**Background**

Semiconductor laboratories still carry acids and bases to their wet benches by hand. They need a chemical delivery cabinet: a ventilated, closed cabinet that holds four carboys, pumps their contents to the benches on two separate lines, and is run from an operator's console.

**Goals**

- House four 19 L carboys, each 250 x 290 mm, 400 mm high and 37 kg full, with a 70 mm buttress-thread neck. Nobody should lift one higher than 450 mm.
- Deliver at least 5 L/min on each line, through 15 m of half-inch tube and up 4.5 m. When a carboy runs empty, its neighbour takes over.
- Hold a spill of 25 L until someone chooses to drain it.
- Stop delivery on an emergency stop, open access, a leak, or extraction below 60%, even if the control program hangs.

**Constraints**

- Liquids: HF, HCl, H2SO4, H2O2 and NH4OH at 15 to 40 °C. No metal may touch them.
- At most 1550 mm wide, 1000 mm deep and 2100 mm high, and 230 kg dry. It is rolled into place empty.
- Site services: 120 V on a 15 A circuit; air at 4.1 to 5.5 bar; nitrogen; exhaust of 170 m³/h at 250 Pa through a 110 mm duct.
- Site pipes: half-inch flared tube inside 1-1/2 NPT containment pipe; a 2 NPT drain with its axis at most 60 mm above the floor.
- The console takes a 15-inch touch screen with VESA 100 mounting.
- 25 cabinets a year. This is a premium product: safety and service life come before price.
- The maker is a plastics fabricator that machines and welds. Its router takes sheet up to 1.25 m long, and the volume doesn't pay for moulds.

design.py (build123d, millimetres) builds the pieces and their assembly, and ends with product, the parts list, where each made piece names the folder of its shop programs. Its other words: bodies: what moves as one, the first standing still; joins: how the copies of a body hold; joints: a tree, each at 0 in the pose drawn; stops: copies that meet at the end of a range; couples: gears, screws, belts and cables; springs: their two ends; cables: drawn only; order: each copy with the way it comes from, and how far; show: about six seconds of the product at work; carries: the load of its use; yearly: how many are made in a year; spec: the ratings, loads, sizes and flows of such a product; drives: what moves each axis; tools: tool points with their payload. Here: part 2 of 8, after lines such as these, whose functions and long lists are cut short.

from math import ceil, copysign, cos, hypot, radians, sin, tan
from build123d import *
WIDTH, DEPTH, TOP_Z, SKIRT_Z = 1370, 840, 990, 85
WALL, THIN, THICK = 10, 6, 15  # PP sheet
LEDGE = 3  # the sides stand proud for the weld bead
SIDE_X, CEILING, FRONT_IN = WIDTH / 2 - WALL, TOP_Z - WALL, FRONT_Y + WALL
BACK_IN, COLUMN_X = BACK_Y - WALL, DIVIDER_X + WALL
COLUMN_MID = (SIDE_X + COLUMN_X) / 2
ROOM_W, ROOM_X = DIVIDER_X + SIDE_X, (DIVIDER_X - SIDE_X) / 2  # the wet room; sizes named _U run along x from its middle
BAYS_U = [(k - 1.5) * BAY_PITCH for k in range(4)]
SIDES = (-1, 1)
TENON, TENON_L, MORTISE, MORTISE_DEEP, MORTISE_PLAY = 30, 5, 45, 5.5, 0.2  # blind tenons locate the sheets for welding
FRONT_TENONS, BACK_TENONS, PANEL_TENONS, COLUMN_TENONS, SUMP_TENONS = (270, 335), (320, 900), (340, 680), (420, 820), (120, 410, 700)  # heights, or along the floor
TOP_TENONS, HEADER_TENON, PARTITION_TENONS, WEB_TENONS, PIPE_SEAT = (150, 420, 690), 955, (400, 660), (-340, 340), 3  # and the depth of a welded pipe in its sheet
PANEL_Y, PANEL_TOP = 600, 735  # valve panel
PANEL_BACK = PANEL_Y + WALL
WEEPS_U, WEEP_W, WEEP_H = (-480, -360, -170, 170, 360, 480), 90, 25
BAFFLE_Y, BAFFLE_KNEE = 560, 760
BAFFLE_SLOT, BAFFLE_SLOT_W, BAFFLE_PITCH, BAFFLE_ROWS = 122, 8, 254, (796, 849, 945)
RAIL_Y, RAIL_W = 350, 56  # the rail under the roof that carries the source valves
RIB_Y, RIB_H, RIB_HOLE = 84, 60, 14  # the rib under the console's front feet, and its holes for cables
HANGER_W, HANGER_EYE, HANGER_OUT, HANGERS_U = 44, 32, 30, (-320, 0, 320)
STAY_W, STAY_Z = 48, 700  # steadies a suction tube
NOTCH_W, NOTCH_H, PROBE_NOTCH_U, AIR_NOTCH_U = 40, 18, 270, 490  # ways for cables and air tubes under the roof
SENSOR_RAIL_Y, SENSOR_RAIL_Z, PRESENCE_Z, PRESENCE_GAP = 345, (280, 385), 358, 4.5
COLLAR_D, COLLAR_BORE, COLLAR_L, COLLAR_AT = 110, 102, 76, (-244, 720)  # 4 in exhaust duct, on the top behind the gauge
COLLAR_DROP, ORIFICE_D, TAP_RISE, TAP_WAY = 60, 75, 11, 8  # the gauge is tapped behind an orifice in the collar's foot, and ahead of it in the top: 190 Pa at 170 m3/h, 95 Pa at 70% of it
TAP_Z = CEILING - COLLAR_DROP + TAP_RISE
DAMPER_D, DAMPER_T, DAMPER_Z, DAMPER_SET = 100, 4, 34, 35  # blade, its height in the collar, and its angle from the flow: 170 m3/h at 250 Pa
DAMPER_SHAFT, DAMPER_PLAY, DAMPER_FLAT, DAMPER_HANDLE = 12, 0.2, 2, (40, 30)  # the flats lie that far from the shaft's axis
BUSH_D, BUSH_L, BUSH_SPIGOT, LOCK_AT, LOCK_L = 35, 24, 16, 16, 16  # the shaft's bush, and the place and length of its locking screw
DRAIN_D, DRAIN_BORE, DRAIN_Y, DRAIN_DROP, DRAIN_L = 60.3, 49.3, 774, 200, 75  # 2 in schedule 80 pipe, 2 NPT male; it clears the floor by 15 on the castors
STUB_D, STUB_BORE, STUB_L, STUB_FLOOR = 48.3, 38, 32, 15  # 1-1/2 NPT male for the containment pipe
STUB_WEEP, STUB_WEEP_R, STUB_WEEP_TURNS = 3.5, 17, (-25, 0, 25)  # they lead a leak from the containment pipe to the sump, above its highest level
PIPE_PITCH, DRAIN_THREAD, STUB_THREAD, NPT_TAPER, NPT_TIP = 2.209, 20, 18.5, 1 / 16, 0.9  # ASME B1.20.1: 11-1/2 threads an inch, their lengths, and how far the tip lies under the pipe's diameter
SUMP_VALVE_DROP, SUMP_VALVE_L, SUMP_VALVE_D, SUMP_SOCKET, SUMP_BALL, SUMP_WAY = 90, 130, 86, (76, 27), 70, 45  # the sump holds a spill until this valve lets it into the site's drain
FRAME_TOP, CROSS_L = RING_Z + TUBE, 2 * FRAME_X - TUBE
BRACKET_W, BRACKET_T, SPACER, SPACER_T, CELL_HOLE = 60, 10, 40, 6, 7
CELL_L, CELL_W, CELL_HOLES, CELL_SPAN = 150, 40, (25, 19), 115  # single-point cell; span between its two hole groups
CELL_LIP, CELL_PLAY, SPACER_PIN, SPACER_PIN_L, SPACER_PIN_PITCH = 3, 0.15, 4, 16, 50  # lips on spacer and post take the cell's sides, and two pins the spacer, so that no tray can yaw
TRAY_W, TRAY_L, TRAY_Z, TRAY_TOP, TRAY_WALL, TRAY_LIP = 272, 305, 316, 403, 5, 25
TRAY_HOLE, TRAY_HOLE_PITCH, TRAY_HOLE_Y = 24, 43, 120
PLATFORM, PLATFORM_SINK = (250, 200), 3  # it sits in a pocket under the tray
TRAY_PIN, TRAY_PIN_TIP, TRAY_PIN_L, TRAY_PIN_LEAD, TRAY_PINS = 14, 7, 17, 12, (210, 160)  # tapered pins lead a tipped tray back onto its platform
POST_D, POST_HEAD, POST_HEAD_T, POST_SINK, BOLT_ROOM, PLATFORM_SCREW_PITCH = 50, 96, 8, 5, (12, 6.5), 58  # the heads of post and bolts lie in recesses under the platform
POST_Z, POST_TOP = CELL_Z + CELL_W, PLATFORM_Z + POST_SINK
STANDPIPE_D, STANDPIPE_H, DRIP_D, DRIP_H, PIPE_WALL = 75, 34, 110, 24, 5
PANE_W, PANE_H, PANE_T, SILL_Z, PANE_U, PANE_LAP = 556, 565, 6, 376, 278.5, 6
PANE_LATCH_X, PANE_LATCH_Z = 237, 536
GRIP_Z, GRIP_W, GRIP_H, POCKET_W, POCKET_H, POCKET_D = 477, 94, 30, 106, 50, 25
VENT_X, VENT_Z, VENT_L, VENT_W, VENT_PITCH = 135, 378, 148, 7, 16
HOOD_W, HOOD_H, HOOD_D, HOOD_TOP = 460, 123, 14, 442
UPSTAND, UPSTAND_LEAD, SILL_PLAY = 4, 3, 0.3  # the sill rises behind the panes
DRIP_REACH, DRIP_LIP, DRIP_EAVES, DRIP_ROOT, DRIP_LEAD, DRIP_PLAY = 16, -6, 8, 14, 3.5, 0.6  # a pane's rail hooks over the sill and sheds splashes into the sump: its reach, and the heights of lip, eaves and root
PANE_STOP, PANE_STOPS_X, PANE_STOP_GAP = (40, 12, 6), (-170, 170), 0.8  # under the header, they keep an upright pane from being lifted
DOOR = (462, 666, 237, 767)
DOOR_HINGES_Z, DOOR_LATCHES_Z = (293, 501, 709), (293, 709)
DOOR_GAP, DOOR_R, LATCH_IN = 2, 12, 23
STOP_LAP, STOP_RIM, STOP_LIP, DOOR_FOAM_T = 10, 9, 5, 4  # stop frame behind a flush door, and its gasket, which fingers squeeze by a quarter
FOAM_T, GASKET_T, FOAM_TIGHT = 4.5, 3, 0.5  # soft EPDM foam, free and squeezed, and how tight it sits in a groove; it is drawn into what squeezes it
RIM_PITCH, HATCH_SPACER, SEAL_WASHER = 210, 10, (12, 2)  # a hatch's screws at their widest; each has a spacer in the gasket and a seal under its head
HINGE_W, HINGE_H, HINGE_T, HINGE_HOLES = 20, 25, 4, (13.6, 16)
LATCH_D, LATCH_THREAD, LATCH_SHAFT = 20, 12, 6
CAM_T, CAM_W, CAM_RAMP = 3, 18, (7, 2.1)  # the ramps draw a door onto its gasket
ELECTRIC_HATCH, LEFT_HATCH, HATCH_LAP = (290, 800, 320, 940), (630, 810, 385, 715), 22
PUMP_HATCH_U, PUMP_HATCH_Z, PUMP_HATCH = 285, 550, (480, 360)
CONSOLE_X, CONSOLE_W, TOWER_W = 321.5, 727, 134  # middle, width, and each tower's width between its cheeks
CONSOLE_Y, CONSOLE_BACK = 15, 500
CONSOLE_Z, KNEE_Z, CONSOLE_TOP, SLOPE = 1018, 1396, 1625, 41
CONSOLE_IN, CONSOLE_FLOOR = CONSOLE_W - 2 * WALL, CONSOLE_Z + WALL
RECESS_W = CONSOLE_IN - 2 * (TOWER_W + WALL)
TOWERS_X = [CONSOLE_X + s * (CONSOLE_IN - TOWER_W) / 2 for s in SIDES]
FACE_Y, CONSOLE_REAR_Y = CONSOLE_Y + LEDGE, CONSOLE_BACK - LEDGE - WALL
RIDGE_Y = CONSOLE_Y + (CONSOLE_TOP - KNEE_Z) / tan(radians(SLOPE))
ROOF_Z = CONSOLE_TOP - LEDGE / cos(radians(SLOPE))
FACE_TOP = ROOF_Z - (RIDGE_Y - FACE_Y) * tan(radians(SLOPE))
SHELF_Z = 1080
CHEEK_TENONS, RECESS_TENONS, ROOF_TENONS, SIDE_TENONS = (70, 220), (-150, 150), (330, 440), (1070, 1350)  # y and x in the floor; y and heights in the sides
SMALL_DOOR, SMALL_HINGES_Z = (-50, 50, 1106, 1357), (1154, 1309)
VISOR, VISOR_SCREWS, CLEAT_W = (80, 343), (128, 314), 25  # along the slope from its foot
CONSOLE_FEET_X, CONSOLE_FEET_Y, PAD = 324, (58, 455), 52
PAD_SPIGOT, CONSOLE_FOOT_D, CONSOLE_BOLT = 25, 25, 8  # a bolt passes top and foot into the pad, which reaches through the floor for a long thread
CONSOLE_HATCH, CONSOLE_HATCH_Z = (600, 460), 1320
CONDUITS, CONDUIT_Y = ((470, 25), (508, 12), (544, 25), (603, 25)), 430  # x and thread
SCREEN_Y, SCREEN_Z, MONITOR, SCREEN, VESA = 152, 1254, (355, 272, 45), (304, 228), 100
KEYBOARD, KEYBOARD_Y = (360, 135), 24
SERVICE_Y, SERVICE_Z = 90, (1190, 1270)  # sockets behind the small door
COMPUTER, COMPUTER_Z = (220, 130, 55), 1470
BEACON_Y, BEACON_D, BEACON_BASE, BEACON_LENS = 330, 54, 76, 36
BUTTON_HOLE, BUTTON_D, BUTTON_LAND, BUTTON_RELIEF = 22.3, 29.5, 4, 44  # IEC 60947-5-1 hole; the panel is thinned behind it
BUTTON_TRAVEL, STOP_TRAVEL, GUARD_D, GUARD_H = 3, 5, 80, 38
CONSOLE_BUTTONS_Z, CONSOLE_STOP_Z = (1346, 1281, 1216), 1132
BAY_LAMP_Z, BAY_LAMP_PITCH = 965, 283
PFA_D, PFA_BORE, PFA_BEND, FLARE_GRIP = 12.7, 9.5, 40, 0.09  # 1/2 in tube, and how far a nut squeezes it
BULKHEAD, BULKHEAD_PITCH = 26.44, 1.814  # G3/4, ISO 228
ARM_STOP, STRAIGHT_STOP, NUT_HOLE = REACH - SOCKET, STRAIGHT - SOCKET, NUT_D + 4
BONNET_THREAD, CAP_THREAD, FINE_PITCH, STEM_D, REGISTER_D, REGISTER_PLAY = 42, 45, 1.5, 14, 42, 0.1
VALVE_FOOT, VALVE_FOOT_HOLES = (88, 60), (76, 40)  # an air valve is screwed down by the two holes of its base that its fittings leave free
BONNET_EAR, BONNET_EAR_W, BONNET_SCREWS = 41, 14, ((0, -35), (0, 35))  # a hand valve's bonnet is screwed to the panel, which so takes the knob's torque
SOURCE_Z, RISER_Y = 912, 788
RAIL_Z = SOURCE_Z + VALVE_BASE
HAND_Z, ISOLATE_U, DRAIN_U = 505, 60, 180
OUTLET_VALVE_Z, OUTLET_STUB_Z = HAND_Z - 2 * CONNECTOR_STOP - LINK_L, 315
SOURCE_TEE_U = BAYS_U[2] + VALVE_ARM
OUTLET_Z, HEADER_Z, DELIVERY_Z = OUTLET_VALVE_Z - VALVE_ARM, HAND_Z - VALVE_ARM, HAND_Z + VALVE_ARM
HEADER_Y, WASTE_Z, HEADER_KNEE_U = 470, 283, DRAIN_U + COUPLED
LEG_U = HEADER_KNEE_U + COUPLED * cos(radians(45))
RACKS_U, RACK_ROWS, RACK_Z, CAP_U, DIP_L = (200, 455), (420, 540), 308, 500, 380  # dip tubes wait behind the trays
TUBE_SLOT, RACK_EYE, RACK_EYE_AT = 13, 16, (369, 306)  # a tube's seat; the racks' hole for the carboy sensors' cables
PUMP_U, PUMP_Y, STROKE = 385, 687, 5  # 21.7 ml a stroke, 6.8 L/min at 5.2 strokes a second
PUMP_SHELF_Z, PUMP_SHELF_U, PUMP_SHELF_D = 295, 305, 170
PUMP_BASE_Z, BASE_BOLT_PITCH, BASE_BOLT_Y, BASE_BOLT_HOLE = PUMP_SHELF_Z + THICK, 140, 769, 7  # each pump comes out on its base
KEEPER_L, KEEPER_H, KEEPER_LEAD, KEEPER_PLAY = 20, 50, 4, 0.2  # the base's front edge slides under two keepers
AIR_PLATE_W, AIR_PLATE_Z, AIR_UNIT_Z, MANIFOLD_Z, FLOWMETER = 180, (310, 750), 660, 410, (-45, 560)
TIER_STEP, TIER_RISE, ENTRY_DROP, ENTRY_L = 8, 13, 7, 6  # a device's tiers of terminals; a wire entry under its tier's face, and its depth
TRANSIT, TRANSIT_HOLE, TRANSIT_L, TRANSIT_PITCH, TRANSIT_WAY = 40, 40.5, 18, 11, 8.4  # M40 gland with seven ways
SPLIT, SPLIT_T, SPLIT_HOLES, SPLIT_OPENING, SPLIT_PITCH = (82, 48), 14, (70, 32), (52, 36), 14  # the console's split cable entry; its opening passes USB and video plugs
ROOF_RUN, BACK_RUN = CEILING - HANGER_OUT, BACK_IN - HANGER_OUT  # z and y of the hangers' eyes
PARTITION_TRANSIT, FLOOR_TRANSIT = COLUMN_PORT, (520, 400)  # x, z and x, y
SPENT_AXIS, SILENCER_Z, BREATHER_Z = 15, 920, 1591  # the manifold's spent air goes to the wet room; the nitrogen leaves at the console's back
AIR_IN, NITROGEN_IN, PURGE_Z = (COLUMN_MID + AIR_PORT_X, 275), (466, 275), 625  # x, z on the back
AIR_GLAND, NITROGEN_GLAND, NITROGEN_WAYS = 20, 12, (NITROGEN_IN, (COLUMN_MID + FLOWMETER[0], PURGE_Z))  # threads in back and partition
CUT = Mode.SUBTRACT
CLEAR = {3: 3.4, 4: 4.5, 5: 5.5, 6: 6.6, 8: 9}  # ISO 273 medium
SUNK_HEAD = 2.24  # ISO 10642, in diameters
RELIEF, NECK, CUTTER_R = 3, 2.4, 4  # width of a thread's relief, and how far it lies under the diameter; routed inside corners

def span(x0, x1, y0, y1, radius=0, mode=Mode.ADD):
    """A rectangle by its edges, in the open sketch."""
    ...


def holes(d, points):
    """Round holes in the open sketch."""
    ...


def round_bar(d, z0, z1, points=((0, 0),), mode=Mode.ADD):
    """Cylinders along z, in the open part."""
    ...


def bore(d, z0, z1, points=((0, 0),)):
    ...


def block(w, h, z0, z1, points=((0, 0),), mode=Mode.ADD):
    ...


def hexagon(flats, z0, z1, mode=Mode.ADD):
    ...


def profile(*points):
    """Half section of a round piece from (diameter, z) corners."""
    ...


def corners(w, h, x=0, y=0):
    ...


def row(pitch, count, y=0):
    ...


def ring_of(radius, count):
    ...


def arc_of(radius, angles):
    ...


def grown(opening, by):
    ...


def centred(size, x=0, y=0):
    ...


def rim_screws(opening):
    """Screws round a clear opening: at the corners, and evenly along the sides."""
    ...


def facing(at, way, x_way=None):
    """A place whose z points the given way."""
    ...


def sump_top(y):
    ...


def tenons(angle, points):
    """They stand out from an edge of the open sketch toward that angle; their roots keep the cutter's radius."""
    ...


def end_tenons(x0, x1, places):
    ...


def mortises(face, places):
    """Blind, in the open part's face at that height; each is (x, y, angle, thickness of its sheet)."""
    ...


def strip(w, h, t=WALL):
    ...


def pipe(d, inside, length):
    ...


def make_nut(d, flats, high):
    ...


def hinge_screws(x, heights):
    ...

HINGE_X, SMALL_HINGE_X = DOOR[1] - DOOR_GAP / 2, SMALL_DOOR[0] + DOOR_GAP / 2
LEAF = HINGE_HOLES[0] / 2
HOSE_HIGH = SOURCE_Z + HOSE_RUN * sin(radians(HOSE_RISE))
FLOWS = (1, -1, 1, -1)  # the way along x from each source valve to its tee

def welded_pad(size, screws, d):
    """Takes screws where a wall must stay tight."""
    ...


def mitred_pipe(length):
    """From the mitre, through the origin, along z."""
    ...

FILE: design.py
def pipe_taper(d, tip):
    """The cone of an NPT thread, on the open part's end at that height."""
    start = tip - NPT_TIP / NPT_TAPER
    revolve(profile((d, start), (d + 2, start), (d + 2, tip), (d - NPT_TIP, tip)), Axis.Z, mode=CUT)


SUMP_STOP = SUMP_VALVE_L / 2 - SUMP_SOCKET[1]  # from the valve's middle to the pipe in its socket
DOWNPIPE_L = DRAIN_DROP - SUMP_VALVE_DROP - SUMP_STOP


def make_drain_well():
    return pipe(DRAIN_D, DRAIN_BORE, SUMP_VALVE_DROP - SUMP_STOP)


def make_drain_downpipe():
    return mitred_pipe(DOWNPIPE_L)


def make_drain_spigot():
    with BuildPart() as spigot:
        add(mitred_pipe(DRAIN_L))
        pipe_taper(DRAIN_D, DRAIN_L)
    return spigot.part


def make_sump_valve_body():
    """The way runs along z, the stem along x."""
    with BuildPart() as body:
        Cylinder(SUMP_VALVE_D / 2, 2 * SUMP_STOP)
        chamfer(body.edges().filter_by(GeomType.CIRCLE), 4)
        Cylinder(SUMP_SOCKET[0] / 2, SUMP_VALVE_L)
        with Locations(facing((0, 0, 0), (1, 0, 0))):
            round_bar(30, 0, 60)
            bore(14.2, 0, 60)
        Sphere(SUMP_BALL / 2 + 0.1, rotation=(0, 0, 90), mode=CUT)
        with Locations(*[facing((0, 0, 0), (0, 0, s)) for s in SIDES]):
            bore(SUMP_WAY, 0, SUMP_STOP)
            bore(DRAIN_D, SUMP_STOP, SUMP_VALVE_L)
    return body.part


def make_sump_valve_ball():
    """With stem and handle, shut."""
    with BuildPart() as ball:
        with Locations(facing((0, 0, 0), (0, 1, 0), (0, 0, 1))):
            Sphere(SUMP_BALL / 2)
            Cylinder(SUMP_WAY / 2, SUMP_BALL, mode=CUT)
        with Locations(facing((0, 0, 0), (1, 0, 0))):
            round_bar(14, SUMP_BALL / 2 - 5, 62)
            round_bar(30, 60.2, 80)
        with BuildSketch(Plane.YZ.offset(66)):
            SlotOverall(100, 16)
            holes(7, [(40, 0)])  # for a padlock
        extrude(amount=18)
    return ball.part


def make_column_floor():
    with BuildPart() as floor:
        with BuildSketch():
            span(COLUMN_X, SIDE_X, FRONT_IN + WALL, BACK_IN)
            holes(TRANSIT_HOLE, [FLOOR_TRANSIT])
        extrude(amount=WALL)
    return floor.part


AIR_PLATE_SCREWS = corners(150, AIR_PLATE_Z[1] - AIR_PLATE_Z[0] - 30, 0, sum(AIR_PLATE_Z) / 2)


def make_column_partition():
    with BuildPart() as partition:
        with BuildSketch():
            span(COLUMN_X, SIDE_X, FRAME_TOP + WALL, CEILING)
            end_tenons(COLUMN_X, SIDE_X, COLUMN_TENONS)
            holes(TRANSIT_HOLE, [PARTITION_TRANSIT])
            holes(AIR_GLAND, [AIR_IN])  # tapped
            holes(NITROGEN_GLAND, NITROGEN_WAYS)  # tapped
            holes(5, [(COLUMN_MID + x, z) for x, z in AIR_PLATE_SCREWS])  # tapped
        extrude(amount=WALL)
    return partition.part


HAND_U = (-DRAIN_U, -ISOLATE_U, ISOLATE_U, DRAIN_U)
VALVE_SCREWS = corners(*VALVE_FOOT_HOLES)[::3]
PANEL_SCREWS = [(u + y, HAND_Z - x) for u in HAND_U for x, y in BONNET_SCREWS] + [(s * (ISOLATE_U - y), OUTLET_VALVE_Z - x) for s in SIDES for x, y in VALVE_SCREWS]
CLIP_AXIS = CEILING - WALL - HOSE_HIGH
RELIEF_U = WALL / 2 + WALL + CLIP_AXIS
KEEPERS_U, KEEPER_Z = [s * PUMP_U + k * BASE_BOLT_PITCH / 2 for s in SIDES for k in SIDES], PUMP_BASE_Z + KEEPER_PLAY


def make_valve_panel():
    foot = sump_top(PANEL_Y)
    with BuildPart() as panel:
        with BuildSketch():
            span(-ROOM_W / 2, ROOM_W / 2, foot, PANEL_TOP)
            end_tenons(-ROOM_W / 2, ROOM_W / 2, PANEL_TENONS)
            for u in WEEPS_U:  # spills and sweep air pass under it
                span(*centred((WEEP_W, 2 * WEEP_H), u, foot), 8, CUT)
            holes(BONNET_THREAD + 0.5, [(u, HAND_Z) for u in HAND_U])
            holes(4, PANEL_SCREWS)  # tapped
            holes(NUT_HOLE, row(2 * DRAIN_U, 2, HEADER_Z) + row(2 * RELIEF_U, 2, HEADER_Z) + row(2 * LEG_U, 2, WASTE_Z))
        extrude(amount=WALL)
        mortises(0, [*[(0, z, 90, WALL) for z in PARTITION_TENONS], *[(s * SOURCE_TEE_U, STAY_Z + WALL / 2, 0, WALL) for s in SIDES], *[(u, KEEPER_Z + KEEPER_H / 2, 90, WALL) for u in KEEPERS_U]])
    return panel.part


def make_pump_partition():
    """Keeps one pump's spray from the other, and bridges the drain of the sump that they share."""
    with BuildPart() as partition:
        with BuildSketch():
            Polygon((PANEL_BACK, sump_top(PANEL_BACK)), (BACK_IN, sump_top(BACK_IN)), (BACK_IN, PANEL_TOP), (PANEL_BACK, PANEL_TOP), align=None)
            span(BACK_IN - 80, BACK_IN + 20, FRAME_TOP, sump_top(BACK_IN) + WEEP_H, 8, CUT)
            tenons(180, [(PANEL_BACK, z) for z in PARTITION_TENONS])
        extrude(amount=WALL)
    return partition.part


def roof_notches(places, mode=CUT):
    for u in places:
        span(*centred((NOTCH_W, 2 * NOTCH_H), u, CEILING), 5, mode)


def baffle_openings(mode):
    with Locations(*[p for z in BAFFLE_ROWS for p in row(BAFFLE_PITCH, 4, z)]):
        SlotOverall(BAFFLE_SLOT, BAFFLE_SLOT_W, mode=mode)
    with Locations(*row(2 * SOURCE_TEE_U, 2, SOURCE_Z)):
        Circle(NUT_HOLE / 2, mode=mode)
    with Locations((COLLAR_AT[0] - ROOM_X, TAP_Z)):
        Circle(TAP_WAY / 2, mode=mode)
    roof_notches([AIR_NOTCH_U], mode)


BAFFLE_RUN = PANEL_Y - BAFFLE_Y - THIN * sin(radians(45))


def make_baffle():
    """Bent hot; its lower flange runs back at 45 degrees to the valve panel."""
    run, skew = BAFFLE_RUN, THIN * sin(radians(45))
    with BuildPart() as baffle:
        with BuildSketch(Plane.YZ) as section:
            Polygon((0, CEILING), (0, BAFFLE_KNEE), (run, BAFFLE_KNEE - run), (run + skew, BAFFLE_KNEE - run + skew),
                    (THIN, BAFFLE_KNEE + THIN * tan(radians(22.5))), (THIN, CEILING), align=None)
            fillet(section.vertices().sort_by_distance((0, BAFFLE_KNEE, 0))[0], 2 * THIN)
            fillet(section.vertices().sort_by_distance((THIN, BAFFLE_KNEE + 2, 0))[0], THIN)
        extrude(amount=ROOM_W / 2, both=True)
        with BuildSketch(Plane.XZ):
            baffle_openings(Mode.ADD)
        extrude(amount=-THIN, mode=CUT)
    return baffle.part


LAMP_HOLES = row(136, 2)
VALVE_RAIL_TAPS = [(u + s * x, -y) for u, s in zip(BAYS_U, FLOWS) for x, y in VALVE_SCREWS] + LAMP_HOLES


def make_valve_rail():
    with BuildPart() as rail:
        with BuildSketch():
            Rectangle(ROOM_W, RAIL_W)
            end_tenons(-ROOM_W / 2, ROOM_W / 2, [0])
            holes(4, VALVE_RAIL_TAPS)  # tapped
        extrude(amount=THICK)
        mortises(THICK, [(u, 0, 0, WALL) for u in WEB_TENONS])
    return rail.part


def make_roof_web():
    with BuildPart() as web:
        with BuildSketch():
            span(-ROOM_W / 2, ROOM_W / 2, RAIL_Z + THICK, CEILING)
            tenons(-90, [(u, RAIL_Z + THICK) for u in WEB_TENONS])
            roof_notches((*BAYS_U, -PROBE_NOTCH_U, PROBE_NOTCH_U, AIR_NOTCH_U))
        extrude(amount=WALL)
    return web.part


def make_roof_rib():
    with BuildPart() as rib:
        with BuildSketch():
            span(-ROOM_W / 2, ROOM_W / 2, CEILING - RIB_H, CEILING)
            end_tenons(-ROOM_W / 2, ROOM_W / 2, [CEILING - RIB_H / 2])
            holes(RIB_HOLE, row(BAY_LAMP_PITCH, 4, BAY_LAMP_Z) + row(2 * (PANE_U - PANE_LATCH_X), 2, ROOF_RUN))
        extrude(amount=THICK)
    return rib.part


def make_cable_hanger():
    """Welded on by the edge at +y."""
    with BuildPart() as hanger:
        with BuildSketch():
            Circle(HANGER_W / 2)
            span(-HANGER_W / 2, HANGER_W / 2, 0, HANGER_OUT)
            holes(HANGER_EYE, [(0, 0)])
        extrude(amount=WALL / 2, both=True)
    return hanger.part


def make_riser_stay():
    with BuildPart() as stay:
        with BuildSketch():
            span(-STAY_W / 2, STAY_W / 2, PANEL_BACK, RISER_Y + TUBE_SLOT)
            tenons(-90, [(0, PANEL_BACK)])
            with Locations((0, RISER_Y + TUBE_SLOT)):
                SlotCenterToCenter(2 * TUBE_SLOT, TUBE_SLOT, rotation=90, mode=CUT)
        extrude(amount=WALL)
    return stay.part


def make_sensor_rail():
    with BuildPart() as rail:
        with BuildSketch():
            span(-ROOM_W / 2, ROOM_W / 2, *SENSOR_RAIL_Z)
            end_tenons(-ROOM_W / 2, ROOM_W / 2, [sum(SENSOR_RAIL_Z) / 2])
            holes(18, [(u, PRESENCE_Z) for u in BAYS_U])  # tapped M18 x 1
        extrude(amount=WALL)
    return rail.part


def make_dip_tube_rack():
    with BuildPart() as rack:
        with BuildSketch():
            span(SENSOR_RAIL_Y + WALL, PANEL_Y, RACK_Z - 24, RACK_Z + 16)
            with Locations(*[(y, RACK_Z + 20 - PFA_D / 2) for y in RACK_ROWS]):
                SlotOverall(40, TUBE_SLOT, rotation=90, mode=CUT)
            holes(RACK_EYE, [RACK_EYE_AT])
        extrude(amount=WALL)
    return rack.part


def make_sensor_bracket():
    """Takes a leak sensor or a latch sensor; welded on by the edge at +y."""
    with BuildPart() as bracket:
        with BuildSketch():
            span(-15, 15, -15, HANGER_OUT)
            holes(12, [(0, 0)])  # tapped M12 x 1
        extrude(amount=WALL)
    return bracket.part


BASE_BOLTS = row(BASE_BOLT_PITCH, 2, BASE_BOLT_Y - PUMP_Y)
SHELF_EDGES = (PANEL_BACK - PUMP_Y, PANEL_BACK + PUMP_SHELF_D - PUMP_Y)


def make_pump_shelf():
    with BuildPart() as shelf:
        with BuildSketch():
            span(PUMP_SHELF_U - PUMP_U, ROOM_W / 2 - PUMP_U, *SHELF_EDGES)
            tenons(0, [(ROOM_W / 2 - PUMP_U, sum(SHELF_EDGES) / 2)])
            holes(6, BASE_BOLTS)  # tapped
        extrude(amount=THICK / 2, both=True)
    return shelf.part


def make_pump_keeper():
    with BuildPart() as keeper:
        with BuildSketch():
            Polygon((0, 0), (KEEPER_L - KEEPER_LEAD, 0), (KEEPER_L, KEEPER_LEAD / 2), (KEEPER_L, KEEPER_H / 2), (KEEPER_LEAD, KEEPER_H), (0, KEEPER_H), align=None)
            tenons(180, [(0, KEEPER_H / 2)])
        extrude(amount=WALL / 2, both=True)
    return keeper.part


def make_shelf_leg():
    end, top = PANEL_BACK + PUMP_SHELF_D, PUMP_SHELF_Z - THICK
    with BuildPart() as leg:
        with BuildSketch():
            Polygon((PANEL_BACK, sump_top(PANEL_BACK)), (end, sump_top(end)), (end, top), (PANEL_BACK, top), align=None)
        extrude(amount=WALL / 2, both=True)
    return leg.part


def make_standpipe():
    return pipe(STANDPIPE_D, STANDPIPE_D - 2 * PIPE_WALL, STANDPIPE_H + PIPE_SEAT)


STUB_WEEPS = arc_of(STUB_WEEP_R, STUB_WEEP_TURNS)


def make_containment_stub():
    tip = STUB_D - NPT_TIP
    with BuildPart() as stub:
        revolve(profile((BULKHEAD, 0), (STUB_D, 0), (STUB_D, STUB_L - 1.5), (tip - 2, STUB_L), (STUB_BORE, STUB_L), (STUB_BORE, STUB_FLOOR), (BULKHEAD, STUB_FLOOR)), Axis.Z)
        pipe_taper(STUB_D, STUB_L)
        bore(STUB_WEEP, 0, STUB_FLOOR, STUB_WEEPS)
    return stub.part


# ======== Exhaust collar and its damper: the shaft runs along z from the collar's axis, and its flats face +y
BUSH_END = COLLAR_D / 2 + BUSH_L
HANDLE_Z = BUSH_END + DAMPER_PLAY
BLADE_SCREWS, HANDLE_SCREWS = [(0, -20), (0, 20)], [(0, HANDLE_Z + 8), (0, HANDLE_Z + 22)]
SHAFT_FLATS = ((-DAMPER_D / 2 - DAMPER_PLAY, DAMPER_D / 2 + DAMPER_PLAY), (HANDLE_Z, HANDLE_Z + DAMPER_HANDLE[1]))


def make_exhaust_collar():
    with BuildPart() as collar:
        round_bar(COLLAR_D, -COLLAR_DROP, COLLAR_L)
        bore(COLLAR_BORE, -COLLAR_DROP, COLLAR_L)
        for side, d in zip(SIDES, (DAMPER_SHAFT + DAMPER_PLAY, BUSH_SPIGOT)):
            with Locations(facing((0, 0, DAMPER_Z), (0, side, 0))):
                bore(d, 0, COLLAR_D)
        with Locations(facing((0, 0, TAP_RISE - COLLAR_DROP), (0, -1, 0))):
            bore(5, 0, COLLAR_D)  # tapped for the gauge's fitting
    return collar.part


def make_exhaust_orifice():
    return pipe(COLLAR_BORE - MORTISE_PLAY, ORIFICE_D, THIN)


def make_damper_bush():
    with BuildPart() as bush:
        round_bar(BUSH_D, COLLAR_D / 2, BUSH_END)
        chamfer(bush.edges().sort_by(Axis.Z)[-1], 1)
        round_bar(BUSH_SPIGOT - DAMPER_PLAY, COLLAR_BORE / 2, COLLAR_D / 2)
        bore(DAMPER_SHAFT + DAMPER_PLAY, 0, BUSH_END)
        with Locations(facing((0, 0, COLLAR_D / 2 + LOCK_AT), (1, 0, 0))):
            bore(5, 0, BUSH_D)  # tapped
    return bush.part


def make_damper_shaft():
    with BuildPart() as shaft:
        round_bar(DAMPER_SHAFT, -COLLAR_D / 2, SHAFT_FLATS[1][1])  # ground rod, as sold
        for flat in SHAFT_FLATS:
            block(DAMPER_SHAFT, DAMPER_SHAFT, *flat, [(0, DAMPER_FLAT + DAMPER_SHAFT / 2)], CUT)
        with Locations(*[facing((0, 0, z), (0, 1, 0)) for _, z in BLADE_SCREWS + HANDLE_SCREWS]):
            bore(4, -DAMPER_SHAFT, DAMPER_FLAT)  # tapped
    return shaft.part


def make_damper_blade():
    with BuildPart() as blade:
        round_bar(DAMPER_D, 0, DAMPER_T)
        bore(CLEAR[4], 0, DAMPER_T, BLADE_SCREWS)
    return blade.part


def make_damper_handle():
    """Lies in the blade's plane, and so shows its angle."""
    with BuildPart() as handle:
        with BuildSketch():
            span(-DAMPER_HANDLE[0] / 2, DAMPER_HANDLE[0] / 2, *SHAFT_FLATS[1], 6)
            holes(CLEAR[4], HANDLE_SCREWS)
        extrude(amount=DAMPER_T)
    return handle.part


def make_damper_lock_screw():
    with BuildPart() as screw:  # DIN 653
        round_bar(20, 0, 4)
        chamfer(screw.edges().filter_by(GeomType.CIRCLE), 0.5)
        bore(1, 0, 4, ring_of(10.1, 30))
        round_bar(5, -LOCK_L, 0)
        chamfer(screw.edges().sort_by(Axis.Z)[0], 0.5)
    return screw.part


# ======== Doors and hatches
def door_seal(opening, tight=0):
    span(*grown(opening, tight), DOOR_R + tight)
    span(*grown(opening, STOP_LIP - STOP_LAP - tight), DOOR_R - STOP_LIP - tight, CUT)


def door_frame(opening):
    """Welded behind an opening; the gasket is pressed into its groove."""
    with BuildPart() as frame:
        with BuildSketch():
            span(*grown(opening, STOP_RIM), 5)
            span(*grown(opening, -STOP_LAP), 6, CUT)
        extrude(amount=-WALL)
        with BuildSketch():
            span(*opening, DOOR_R)
        extrude(amount=-1, mode=CUT)
        with BuildSketch():
            door_seal(opening)
        extrude(amount=-GASKET_T, mode=CUT)
    return frame.part


def door_gasket(opening):
    with BuildPart() as foam:
        with BuildSketch():
            door_seal(opening, FOAM_TIGHT)
        extrude(amount=DOOR_FOAM_T)
    return foam.part


def hatch_frame(opening):
    """Welded behind an opening; its rebate takes the gasket."""
    with BuildPart() as frame:
        with BuildSketch():
            span(*grown(opening, STOP_RIM), 5)
            span(*grown(opening, -HATCH_LAP), 6, CUT)
            holes(5, rim_screws(grown(opening, -HATCH_LAP)))  # tapped
        extrude(amount=-THICK)
        with BuildSketch():
            span(*opening, DOOR_R)
        extrude(amount=-GASKET_T, mode=CUT)
    return frame.part


def gasket(clear):
    with BuildPart() as foam:
        with BuildSketch():
            span(*grown(clear, HATCH_LAP - DOOR_GAP), DOOR_R)
            span(*clear, DOOR_R, CUT)
            holes(HATCH_SPACER + 0.4, rim_screws(clear))
        extrude(amount=FOAM_T)
    return foam.part


def hatch(clear):
    with BuildPart() as cover:
        with BuildSketch():
            span(*grown(clear, HATCH_LAP - DOOR_GAP), DOOR_R - DOOR_GAP)
            holes(6, rim_screws(clear))
        extrude(amount=WALL)
    return cover.part


def door(opening, hinge_holes, latches):
    with BuildPart() as leaf:
        with BuildSketch():
            span(*grown(opening, -DOOR_GAP), DOOR_R - DOOR_GAP)
            holes(3, hinge_holes)  # tapped
            holes(LATCH_THREAD + 0.2, latches)
        extrude(amount=WALL)
    return leaf.part


DOOR_LATCHES = [(DOOR[0] + LATCH_IN, z) for z in DOOR_LATCHES_Z]
SMALL_LATCHES = [(SMALL_DOOR[1] - LATCH_IN, z) for z in SMALL_HINGES_Z]
ELECTRIC_CLEAR = grown(ELECTRIC_HATCH, -HATCH_LAP)


def make_column_door():
    return door(DOOR, hinge_screws(HINGE_X - LEAF, DOOR_HINGES_Z), DOOR_LATCHES)


def make_column_door_frame():
    return door_frame(DOOR)


def make_column_door_gasket():
    return door_gasket(DOOR)


def make_console_door():
    return door(SMALL_DOOR, hinge_screws(SMALL_HINGE_X + LEAF, SMALL_HINGES_Z), SMALL_LATCHES)


def make_console_door_frame():
    return door_frame(SMALL_DOOR)


def make_console_door_gasket():
    return door_gasket(SMALL_DOOR)


def make_electronics_hatch():
    return hatch(ELECTRIC_CLEAR)


def make_electronics_hatch_frame():
    return hatch_frame(ELECTRIC_HATCH)


def make_electronics_hatch_gasket():
    return gasket(ELECTRIC_CLEAR)


LEFT_SIZE = (LEFT_HATCH[1] - LEFT_HATCH[0], LEFT_HATCH[3] - LEFT_HATCH[2])
LEFT_CLEAR = grown(centred(LEFT_SIZE), -HATCH_LAP)


def make_side_hatch():
    return hatch(LEFT_CLEAR)


def make_side_hatch_frame():
    return hatch_frame(centred(LEFT_SIZE))


def make_side_hatch_gasket():
    return gasket(LEFT_CLEAR)


def make_pump_hatch():
    return hatch(centred(PUMP_HATCH))


def make_pump_hatch_gasket():
    return gasket(centred(PUMP_HATCH))


def make_console_hatch():
    return hatch(centred(CONSOLE_HATCH))


def make_console_hatch_gasket():
    return gasket(centred(CONSOLE_HATCH))


def hinge_leaf(side):
    """The pin runs along y, in the plane of the leaves' faces; the leaf at +x has the outer knuckles and the pin."""
    pin, third = facing((0, 0, HINGE_T), (0, 1, 0)), HINGE_H / 6
    with BuildPart() as leaf:
        with BuildSketch():
            span(*sorted((side * 0.3, side * HINGE_W / 2)), -HINGE_H / 2, HINGE_H / 2, 1)
        extrude(amount=HINGE_T)
        with Locations(pin):
            Cylinder(3.4, HINGE_H)
            if side > 0:
                bore(7.2, -third - 0.1, third + 0.1)
                Cylinder(1.5, HINGE_H)
            else:
                bore(7.2, third, HINGE_H)
                bore(7.2, -HINGE_H, -third)
                bore(3.1, -third, third)
        screws = hinge_screws(side * LEAF, (0,))
        bore(3.2, 0, HINGE_T, screws)
        bore(5.9, HINGE_T / 2, HINGE_T, screws)
    return leaf.part


def make_hinge_fixed_leaf():
    return hinge_leaf(1)


def make_hinge_moving_leaf():
    return hinge_leaf(-1)


def latch_body(grip):
    """Quarter-turn latch; z = 0 is the door's face, and the cam lies a grip behind it."""
    with BuildPart() as body:
        revolve(profile((LATCH_SHAFT + 0.2, 0.2 - grip), (LATCH_THREAD, 0.2 - grip), (LATCH_THREAD, 0), (LATCH_D, 0), (LATCH_D - 2, 2.5), (LATCH_SHAFT + 0.2, 2.5)), Axis.Z)
    return body.part


def latch_knob(grip):
    with BuildPart() as knob:
        round_bar(17, 2.6, 9)
        fillet(knob.edges().sort_by(Axis.Z)[-1], 3)
        with BuildSketch(Plane.XY.offset(4)):
            SlotOverall(23, 6)  # the wing points the way of the cam
        extrude(amount=13)
        round_bar(LATCH_SHAFT, -grip - CAM_T - 3, 2.6)
    return knob.part


def latch_cam(grip, reach):
    run, fall = CAM_RAMP
    with BuildPart() as cam:
        with BuildSketch(Plane.XY.offset(-grip)):
            with Locations(((reach - CAM_W / 2) / 2, 0)):
                SlotOverall(reach + CAM_W / 2, CAM_W)
        extrude(amount=-CAM_T)
        face = cam.faces().sort_by(Axis.Z)[-1]
        chamfer(face.edges(), run, fall, reference=face)
        round_bar(LATCH_THREAD, -grip - CAM_T, -grip)
        hexagon(10, -grip - CAM_T - 3, -grip - CAM_T)
        bore(LATCH_SHAFT, -2 * grip, 0)
    return cam.part


DOOR_GRIP, PANE_GRIP = 2 * WALL, PANE_T + WALL


def make_door_latch_body():
    return latch_body(DOOR_GRIP)


def make_door_latch_knob():
    return latch_knob(DOOR_GRIP)


def make_door_latch_cam():
    return latch_cam(DOOR_GRIP, 27)


def make_window_latch_body():
    return latch_body(PANE_GRIP)


def make_window_latch_knob():
    return latch_knob(PANE_GRIP)


def make_window_latch_cam():
    return latch_cam(PANE_GRIP, 44)


def make_door_latch_nut():
    return make_nut(LATCH_THREAD, 16, 4)


def make_window_latch_nut():
    return make_nut(LATCH_THREAD, 16, 4)


# ======== Window: x from a pane's middle, y up from the sill, z out of its back face
def make_window_pane():
    with BuildPart() as pane:
        with BuildSketch():
            span(-PANE_W / 2, PANE_W / 2, 0, PANE_H, 3)
            span(*centred((GRIP_W, GRIP_H), 0, GRIP_Z), 4, CUT)
            with Locations((0, VENT_Z)):
                with GridLocations(2 * VENT_X, VENT_PITCH, 2, 5):
                    SlotOverall(VENT_L, VENT_W, mode=CUT)
            holes(LATCH_THREAD + 0.2, row(2 * PANE_LATCH_X, 2, PANE_LATCH_Z))
        extrude(amount=PANE_T)
    return pane.part


def make_handle_pocket():
    with BuildPart() as pocket:
        with BuildSketch():
            RectangleRounded(POCKET_W, POCKET_H, 2)
        extrude(amount=-POCKET_D)
        with BuildSketch():
            RectangleRounded(GRIP_W, POCKET_H - 2 * THIN, 5)
        extrude(amount=4 - POCKET_D, mode=CUT)
    return pocket.part


def make_splash_plate():
    """With its lid and ribs, a hood that is open below: air comes in, and no splash gets out."""
    return strip(HOOD_W, HOOD_H, PANE_T)


def make_hood_lid():
    return strip(HOOD_W, HOOD_D, PANE_T)


def make_hood_rib():
    return strip(HOOD_D, HOOD_H - PANE_T, PANE_T)


DRIP_HOOK, DRIP_UNDER = FRONT_IN - PANE_T + DRIP_PLAY, UPSTAND + DRIP_PLAY
DRIP_SECTION = [(0, DRIP_UNDER), (DRIP_HOOK, DRIP_UNDER), (DRIP_HOOK, UPSTAND - UPSTAND_LEAD), (DRIP_HOOK + DRIP_LEAD, DRIP_LIP), (DRIP_REACH, DRIP_LIP), (DRIP_REACH, DRIP_EAVES), (0, DRIP_ROOT)]


def make_pane_drip_rail():
    """Along x; y runs inward from the pane's back, z up from its foot."""
    with BuildPart() as rail:
        with BuildSketch(Plane.YZ):
            Polygon(*DRIP_SECTION, align=None)
        extrude(amount=PANE_W / 2, both=True)
    return rail.part


def make_pane_stop():
    return strip(*PANE_STOP)


# ======== Scales and trays; origins under the middle of the tray
CELL_END = (CELL_L - CELL_SPAN) / 2
CELL_SCREWS = corners(*CELL_HOLES[::-1], CELL_END) + corners(*CELL_HOLES[::-1], CELL_END + CELL_SPAN)

SPACER_PINS, PLATFORM_SCREWS = row(SPACER_PIN_PITCH, 2, CELL_SPAN), corners(PLATFORM_SCREW_PITCH, PLATFORM_SCREW_PITCH)


def make_load_cell():
    """Along x from its fixed end."""
    with BuildPart() as cell:
        Box(CELL_L, CELL_W, CELL_W, align=(Align.MIN, Align.CENTER, Align.MIN))
        bore(6, 0, CELL_W, CELL_SCREWS)
        with BuildSketch(Plane.XZ.offset(CELL_W / 2)):
            with Locations((CELL_L / 2, CELL_W / 2)):
                SlotOverall(63, 24)
        extrude(amount=-CELL_W, mode=CUT)  # where the gauges sit
        with Locations(Location((0, 0, CELL_W / 2), (0, 90, 0))):
            Cylinder(3, 8, mode=CUT)  # cable
    return cell.part


def make_cell_spacer():
    """A saddle for the cell's fixed end."""
    with BuildPart() as spacer:
        with BuildSketch():
            RectangleRounded(BRACKET_W, SPACER, 3)
            holes(CELL_HOLE, corners(*CELL_HOLES))
            holes(SPACER_PIN, row(SPACER_PIN_PITCH, 2))
        extrude(amount=SPACER_T + CELL_LIP)
        block(CELL_W + CELL_PLAY, SPACER, SPACER_T, SPACER_T + CELL_LIP, mode=CUT)
    return spacer.part


def make_scale_post():
    """z = 0 is the cell's top, to which it is bolted metal on metal."""
    top = POST_TOP - POST_Z
    with BuildPart() as post:
        round_bar(POST_D, -CELL_LIP, top)
        round_bar(POST_HEAD, top - POST_HEAD_T, top)
        block(CELL_W + CELL_PLAY, POST_D, -CELL_LIP, 0, mode=CUT)
        bore(CELL_HOLE, 0, top, corners(*CELL_HOLES))
        bore(6, top - POST_HEAD_T, top, PLATFORM_SCREWS)  # tapped
    return post.part


def make_scale_platform():
    """Countersunk screws centre it on the post's head; it roofs the steel bolts."""
    with BuildPart() as platform:
        with BuildSketch():
            RectangleRounded(*PLATFORM, 12)
            holes(TRAY_PIN + 0.6, corners(*TRAY_PINS))
        extrude(amount=THICK)
        bore(DRIP_D + MORTISE_PLAY, 0, POST_SINK)  # for the post's head and the drip skirt
        bore(BOLT_ROOM[0], 0, POST_SINK + BOLT_ROOM[1], corners(*CELL_HOLES))
        with Locations(*[(x, y, THICK) for x, y in PLATFORM_SCREWS]):
            CounterSinkHole(CLEAR[6] / 2, SUNK_HEAD * 6 / 2, counter_sink_angle=90)
    return platform.part


def make_drip_skirt():
    return pipe(DRIP_D, DRIP_D - 2 * PIPE_WALL, DRIP_H + POST_SINK)


def make_tray_floor():
    with BuildPart() as floor:
        with BuildSketch() as outline:
            Rectangle(TRAY_W, TRAY_L)
            fillet(outline.vertices().group_by(Axis.Y)[-1], 2 * TRAY_WALL)
            holes(TRAY_HOLE, row(TRAY_HOLE_PITCH, 6, TRAY_HOLE_Y))
            holes(TRAY_PIN + MORTISE_PLAY, corners(*TRAY_PINS))
        extrude(amount=WALL)
        with BuildSketch():
            RectangleRounded(PLATFORM[0] + 2, PLATFORM[1] + 2, 12)
        extrude(amount=PLATFORM_SINK, mode=CUT)
    return floor.part


def make_tray_pin():
    """z = 0 is the platform's top."""
    top = WALL - PLATFORM_SINK
    with BuildPart() as pin:
        revolve(profile((0, -TRAY_PIN_L), (TRAY_PIN_TIP, -TRAY_PIN_L), (TRAY_PIN, TRAY_PIN_LEAD - TRAY_PIN_L), (TRAY_PIN, top), (0, top)), Axis.Z)
    return pin.part


def make_tray_wall():
    """Both sides and the back, bent hot from one strip."""
    with BuildPart() as wall:
        with BuildSketch():
            span(-TRAY_W / 2, TRAY_W / 2, -TRAY_L, TRAY_L / 2, 2 * TRAY_WALL)
            span(TRAY_WALL - TRAY_W / 2, TRAY_W / 2 - TRAY_WALL, -2 * TRAY_L, TRAY_L / 2 - TRAY_WALL, TRAY_WALL, CUT)
            span(-TRAY_W, TRAY_W, -2 * TRAY_L, -TRAY_L / 2, mode=CUT)
        extrude(amount=TRAY_TOP - TRAY_Z - WALL)
    return wall.part


def make_tray_lip():
    return strip(TRAY_W - 2 * TRAY_WALL, TRAY_LIP, TRAY_WALL)


# ======== Console; x from its middle
def console_side(inner_face):
    with BuildPart() as side:
        with BuildSketch():
            Polygon((CONSOLE_Y, CONSOLE_Z), (CONSOLE_BACK, CONSOLE_Z), (CONSOLE_BACK, CONSOLE_TOP), (RIDGE_Y, CONSOLE_TOP), (CONSOLE_Y, KNEE_Z), align=None)
        extrude(amount=WALL)
        mortises(inner_face, [(y + WALL / 2, z, 90, WALL) for y in (FACE_Y, CONSOLE_REAR_Y) for z in SIDE_TENONS] + [(y, ROOF_Z - WALL / 2, 0, WALL) for y in ROOF_TENONS])
    return side.part


def make_console_left_side():
    return console_side(WALL)


def make_console_right_side():
    return console_side(0)


def make_recess_cheek():
    with BuildPart() as cheek:
        with BuildSketch():
            Polygon((CONSOLE_Y, CONSOLE_FLOOR), (RIDGE_Y, CONSOLE_FLOOR), (RIDGE_Y, CONSOLE_TOP), (CONSOLE_Y, KNEE_Z), align=None)
            tenons(-90, [(y, CONSOLE_FLOOR) for y in CHEEK_TENONS])
        extrude(amount=WALL)
    return cheek.part


def make_console_floor():
    with BuildPart() as floor:
        with BuildSketch():
            span(-CONSOLE_IN / 2, CONSOLE_IN / 2, CONSOLE_Y, CONSOLE_BACK)
            for x, d in CONDUITS:
                holes(d + 1, [(x - CONSOLE_X, CONDUIT_Y)])
            holes(PAD_SPIGOT + 2 * MORTISE_PLAY, [(s * CONSOLE_FEET_X, y) for s in SIDES for y in CONSOLE_FEET_Y])
        extrude(amount=WALL)
        across = [*[(x - CONSOLE_X, FACE_Y) for x in TOWERS_X], (TOWERS_X[0] - CONSOLE_X, SERVICE_Y), *[(x, y) for x in RECESS_TENONS for y in (RIDGE_Y, CONSOLE_REAR_Y)]]
        mortises(WALL, [(x, y + WALL / 2, 0, WALL) for x, y in across] + [(s * (RECESS_W + WALL) / 2, y, 90, WALL) for s in SIDES for y in CHEEK_TENONS])
    return floor.part


def make_console_roof():
    with BuildPart() as roof:
        with BuildSketch():
            span(-CONSOLE_IN / 2, CONSOLE_IN / 2, RIDGE_Y, CONSOLE_BACK - LEDGE)
            end_tenons(-CONSOLE_IN / 2, CONSOLE_IN / 2, ROOF_TENONS)
            holes(BUTTON_HOLE, [(TOWERS_X[1] - CONSOLE_X, BEACON_Y)])
        extrude(amount=WALL)
    return roof.part


CONSOLE_OPENING = centred(CONSOLE_HATCH, 0, CONSOLE_HATCH_Z)


def make_console_back():
    with BuildPart() as back:
        with BuildSketch():
            span(-CONSOLE_IN / 2, CONSOLE_IN / 2, CONSOLE_FLOOR, ROOF_Z - WALL)
            tenons(-90, [(x, CONSOLE_FLOOR) for x in RECESS_TENONS])
            end_tenons(-CONSOLE_IN / 2, CONSOLE_IN / 2, SIDE_TENONS)
            span(*CONSOLE_OPENING, DOOR_R, CUT)
            holes(5, rim_screws(CONSOLE_OPENING))  # tapped
            holes(NITROGEN_GLAND, [(0, BREATHER_Z)])  # tapped
        extrude(amount=WALL)
    return back.part


ARM_L, ARM_W, ARM_T, ARM_FLANGE = RIDGE_Y - SCREEN_Y - MONITOR[2], 136, 2, 28  # the screen's bracket
ARM_SCREWS = corners(ARM_W + ARM_FLANGE + 4, VESA)
COMPUTER_SCREWS = corners(COMPUTER[0] + 16, 90)
RECESS_ENTRY = (-135, 1125)
RECESS_HANGERS = ((-125, 1345), (40, RECESS_ENTRY[1]))


def make_recess_wall():
    with BuildPart() as wall:
        with BuildSketch():
            span(-RECESS_W / 2 - WALL, RECESS_W / 2 + WALL, CONSOLE_FLOOR, ROOF_Z - WALL)
            tenons(-90, [(x, CONSOLE_FLOOR) for x in RECESS_TENONS])
            holes(5, [(x, SCREEN_Z + z) for x, z in ARM_SCREWS])  # tapped
            span(*centred(SPLIT_OPENING, *RECESS_ENTRY), CUTTER_R, CUT)
            holes(4, corners(*SPLIT_HOLES, *RECESS_ENTRY))  # tapped
        extrude(amount=WALL)
        mortises(WALL, [(x, SHELF_Z - WALL / 2, 0, WALL) for x in RECESS_TENONS])
    return wall.part


def make_keyboard_shelf():
    with BuildPart() as shelf:
        with BuildSketch():
            span(-RECESS_W / 2, RECESS_W / 2, CONSOLE_Y, RIDGE_Y)
            tenons(90, [(x, RIDGE_Y) for x in RECESS_TENONS])
        extrude(amount=WALL)
    return shelf.part


def make_shelf_apron():
    return strip(RECESS_W, SHELF_Z - WALL - CONSOLE_FLOOR)


def make_door_face():
    with BuildPart() as face:
        with BuildSketch():
            span(-TOWER_W / 2, TOWER_W / 2, CONSOLE_FLOOR, FACE_TOP)
            tenons(-90, [(0, CONSOLE_FLOOR)])
            tenons(180, [(-TOWER_W / 2, z) for z in SIDE_TENONS])
            span(*SMALL_DOOR, DOOR_R, CUT)
            holes(3, hinge_screws(SMALL_HINGE_X - LEAF, SMALL_HINGES_Z))  # tapped
        extrude(amount=WALL)
    return face.part


def make_button_face():
    points = [(0, z) for z in (*CONSOLE_BUTTONS_Z, CONSOLE_STOP_Z)]
    with BuildPart() as face:
        with BuildSketch():
            span(-TOWER_W / 2, TOWER_W / 2, CONSOLE_FLOOR, FACE_TOP)
            tenons(-90, [(0, CONSOLE_FLOOR)])
            tenons(0, [(TOWER_W / 2, z) for z in SIDE_TENONS])
            holes(BUTTON_HOLE, points)
        extrude(amount=WALL)
        bore(BUTTON_RELIEF, 0, WALL - BUTTON_LAND, points)
    return face.part


def make_console_slope():
    """Sawn with a bevel at each end: it stands on a face and butts against the roof."""
    with BuildPart() as slope:
        with BuildSketch(Plane.YZ):
            length = hypot(RIDGE_Y - FACE_Y, ROOF_Z - FACE_TOP)
            Polygon((0, 0), (WALL / tan(radians(SLOPE)), -WALL), (length - WALL * tan(radians(SLOPE)), -WALL), (length, 0), align=None)
        extrude(amount=TOWER_W / 2, both=True)
    return slope.part


CLEAT_X = (RECESS_W - CLEAT_W) / 2


def make_visor():
    with BuildPart() as visor:
        with BuildSketch():
            span(0.5 - RECESS_W / 2, RECESS_W / 2 - 0.5, *VISOR, 3)
            holes(7, [(s * CLEAT_X, at) for s in SIDES for at in VISOR_SCREWS])
        extrude(amount=-PANE_T)
    return visor.part


def make_visor_cleat():
    with BuildPart() as cleat:
        with BuildSketch():
            span(-CLEAT_W / 2, CLEAT_W / 2, VISOR[0] + 12, VISOR[1] - THICK)
            holes(6, [(0, at) for at in VISOR_SCREWS])  # tapped
        extrude(amount=-THICK)
    return cleat.part


def make_console_foot_pad():
    with BuildPart() as pad:
        add(welded_pad((PAD, PAD), [(0, 0)], 8))
        round_bar(PAD_SPIGOT, WALL, 2 * WALL)
        bore(8, 0, 2 * WALL)  # tapped
    return pad.part


def make_computer_pad():
    return welded_pad((CLEAT_W, COMPUTER[1]), [(0, z) for _, z in COMPUTER_SCREWS[:2]], 4)


def make_console_foot():
    inside, high = CONSOLE_BOLT + 0.4, CONSOLE_Z - WALL - TOP_Z
    with BuildPart() as foot:
        revolve(profile((inside, 0), (CONSOLE_FOOT_D, 0), (CONSOLE_FOOT_D, 2.5), (12, 8), (12, 11), (16, 11), (16, high), (inside, high)), Axis.Z)
    return foot.part


def make_service_plate():
    with BuildPart() as plate:
        with BuildSketch():
            span(-TOWER_W / 2, TOWER_W / 2, CONSOLE_FLOOR, KNEE_Z)
            tenons(-90, [(0, CONSOLE_FLOOR)])
            holes(BUTTON_HOLE, [(0, z) for z in SERVICE_Z])
        extrude(amount=WALL)
    return plate.part


def conduit(d):
    """Threaded at both ends; its shoulders lie between the cabinet's top and the console's floor."""
    gap = CONSOLE_Z - TOP_Z
    with BuildPart() as coupling:
        round_bar(d, -WALL - 8, gap + WALL + 8)
        hexagon(d + 5, 0, 11)
        hexagon(d + 5, gap - 11, gap)
        bore(d - 4, -gap, 2 * gap)
    return coupling.part


def make_conduit():
    return conduit(25)


def make_small_conduit():
    return conduit(12)


def make_conduit_nut():
    return make_nut(25, 30, 6)


def make_small_conduit_nut():
    return make_nut(12, 17, 5)


def make_screen_bracket():
    """A top hat of sheet: the flanges lie on z = 0, the crown takes the screen (VESA 100)."""
    half, t = (ARM_W - ARM_T) / 2, ARM_T / 2
    with BuildPart() as bracket:
        with BuildSketch(Plane.XZ):
            with BuildLine():
                FilletPolyline((-ARM_W / 2 - ARM_FLANGE, t), (-half, t), (-half, ARM_L - t), (half, ARM_L - t), (half, t), (ARM_W / 2 + ARM_FLANGE, t), radius=ARM_T + t)
                offset(amount=t, kind=Kind.INTERSECTION)
            make_face()
            span(-ARM_W / 2 - ARM_FLANGE, ARM_W / 2 + ARM_FLANGE, -ARM_T, 2 * ARM_L, mode=Mode.INTERSECT)
        extrude(amount=VESA / 2 + 12, both=True)
        bore(CLEAR[4], ARM_L - ARM_T, ARM_L, corners(VESA, VESA))
        bore(CLEAR[5], 0, ARM_T, ARM_SCREWS)
    return bracket.part


def make_monitor_case():
    """Its back lies on z = 0."""
    w, h, deep = MONITOR
    with BuildPart() as case:
        with BuildSketch(Plane.XY.offset(20)):
            RectangleRounded(w, h, 7)
        extrude(amount=deep - 20)
        fillet(case.edges().group_by(Axis.Z)[-1], 3)
        with BuildSketch():
            RectangleRounded(w - 80, h - 70, 15)
        extrude(amount=20)
        block(SCREEN[0] + 3, SCREEN[1] + 3, deep - 6, deep, mode=CUT)
        chamfer(case.edges(Select.LAST).group_by(Axis.Z)[-1], 2.5)  # the bezel slopes down to the glass
        bore(4, 0, 10, corners(VESA, VESA))
    return case.part


def make_monitor_screen():
    with BuildPart() as glass:
        block(*SCREEN, MONITOR[2] - 6, MONITOR[2] - 3)
    return glass.part


def make_keyboard():
    w, deep = KEYBOARD
    rake, pitch, seam, rim = 7, 19, 6, 3
    with BuildPart() as keyboard:
        with BuildSketch():
            span(rim - w / 2, w / 2 - rim, rim, deep - rim, 7 - rim)
        extrude(amount=seam)
        with BuildSketch(Plane.XY.offset(seam)):  # the top shell overhangs the base
            span(-w / 2, w / 2, 0, deep, 7)
        extrude(amount=40)
        deck = Plane((0, 0, 12), (1, 0, 0), (0, -sin(radians(rake)), cos(radians(rake))))
        split(bisect_by=deck, keep=Keep.BOTTOM)
        with BuildSketch(deck):
            with Locations(*[p for k in range(1, 6) for p in row(pitch, 18, 18 + k * pitch)], *[p for p in row(pitch, 18, 18) if not -5 * pitch < p[0] < pitch]):
                Rectangle(pitch - 4, pitch - 4)
            with Locations((-2 * pitch, 18)):
                Rectangle(6 * pitch - 4, pitch - 4)  # space bar
        extrude(amount=5)
        round_bar(14, -3, 0, corners(w - 80, deep - 30, 0, deep / 2))
    return keyboard.part


def make_computer():
    w, h, deep = COMPUTER
    with BuildPart() as case:
        block(w + 32, h - 20, 0, 2)
        bore(CLEAR[4], 0, 2, COMPUTER_SCREWS)
        block(w, h, 0, deep)
        block(6, h, deep - 10, deep, row(10, 21), CUT)  # cooling fins
        block(14, 2 * ENTRY_L, 15, 25, row(20, 10, -h / 2), CUT)  # sockets
    return case.part


def make_light_tower_base():
    with BuildPart() as base:
        revolve(profile((14, -20), (22, -20), (22, 0), (BEACON_D + 2, 0), (BEACON_D + 2, BEACON_BASE - 2), (BEACON_D, BEACON_BASE), (0, BEACON_BASE), (0, 0), (14, 0)), Axis.Z)
    return base.part


def make_light_tower_lens():
    with BuildPart() as lens:
        round_bar(BEACON_D - 1.5, 0, BEACON_LENS)
        for k in range(3):
            round_bar(BEACON_D, k * BEACON_LENS / 3 + 0.7, (k + 1) * BEACON_LENS / 3 - 0.7)
    return lens.part


def make_light_tower_cap():
    with BuildPart() as cap:
        round_bar(BEACON_D, 0, 8)
        fillet(cap.edges().sort_by(Axis.Z)[-1], 4)
    return cap.part


# Controls in 22.3 holes: z = 0 is the panel's face
def operator_body(collar_h, inside, deep):
    with BuildPart() as body:
        round_bar(BUTTON_D, 0, collar_h)
        fillet(body.edges().sort_by(Axis.Z)[-1], 1.2)
        round_bar(22, -13, 0)
        bore(inside, collar_h - deep, collar_h)
    return body.part


def make_push_button_body():
    return operator_body(10, 22.3, 9)


def make_push_button_cap():
    with BuildPart() as cap:
        round_bar(22, 1 + BUTTON_TRAVEL, 11)
        fillet(cap.edges().sort_by(Axis.Z)[-1], 1.5)
    return cap.part
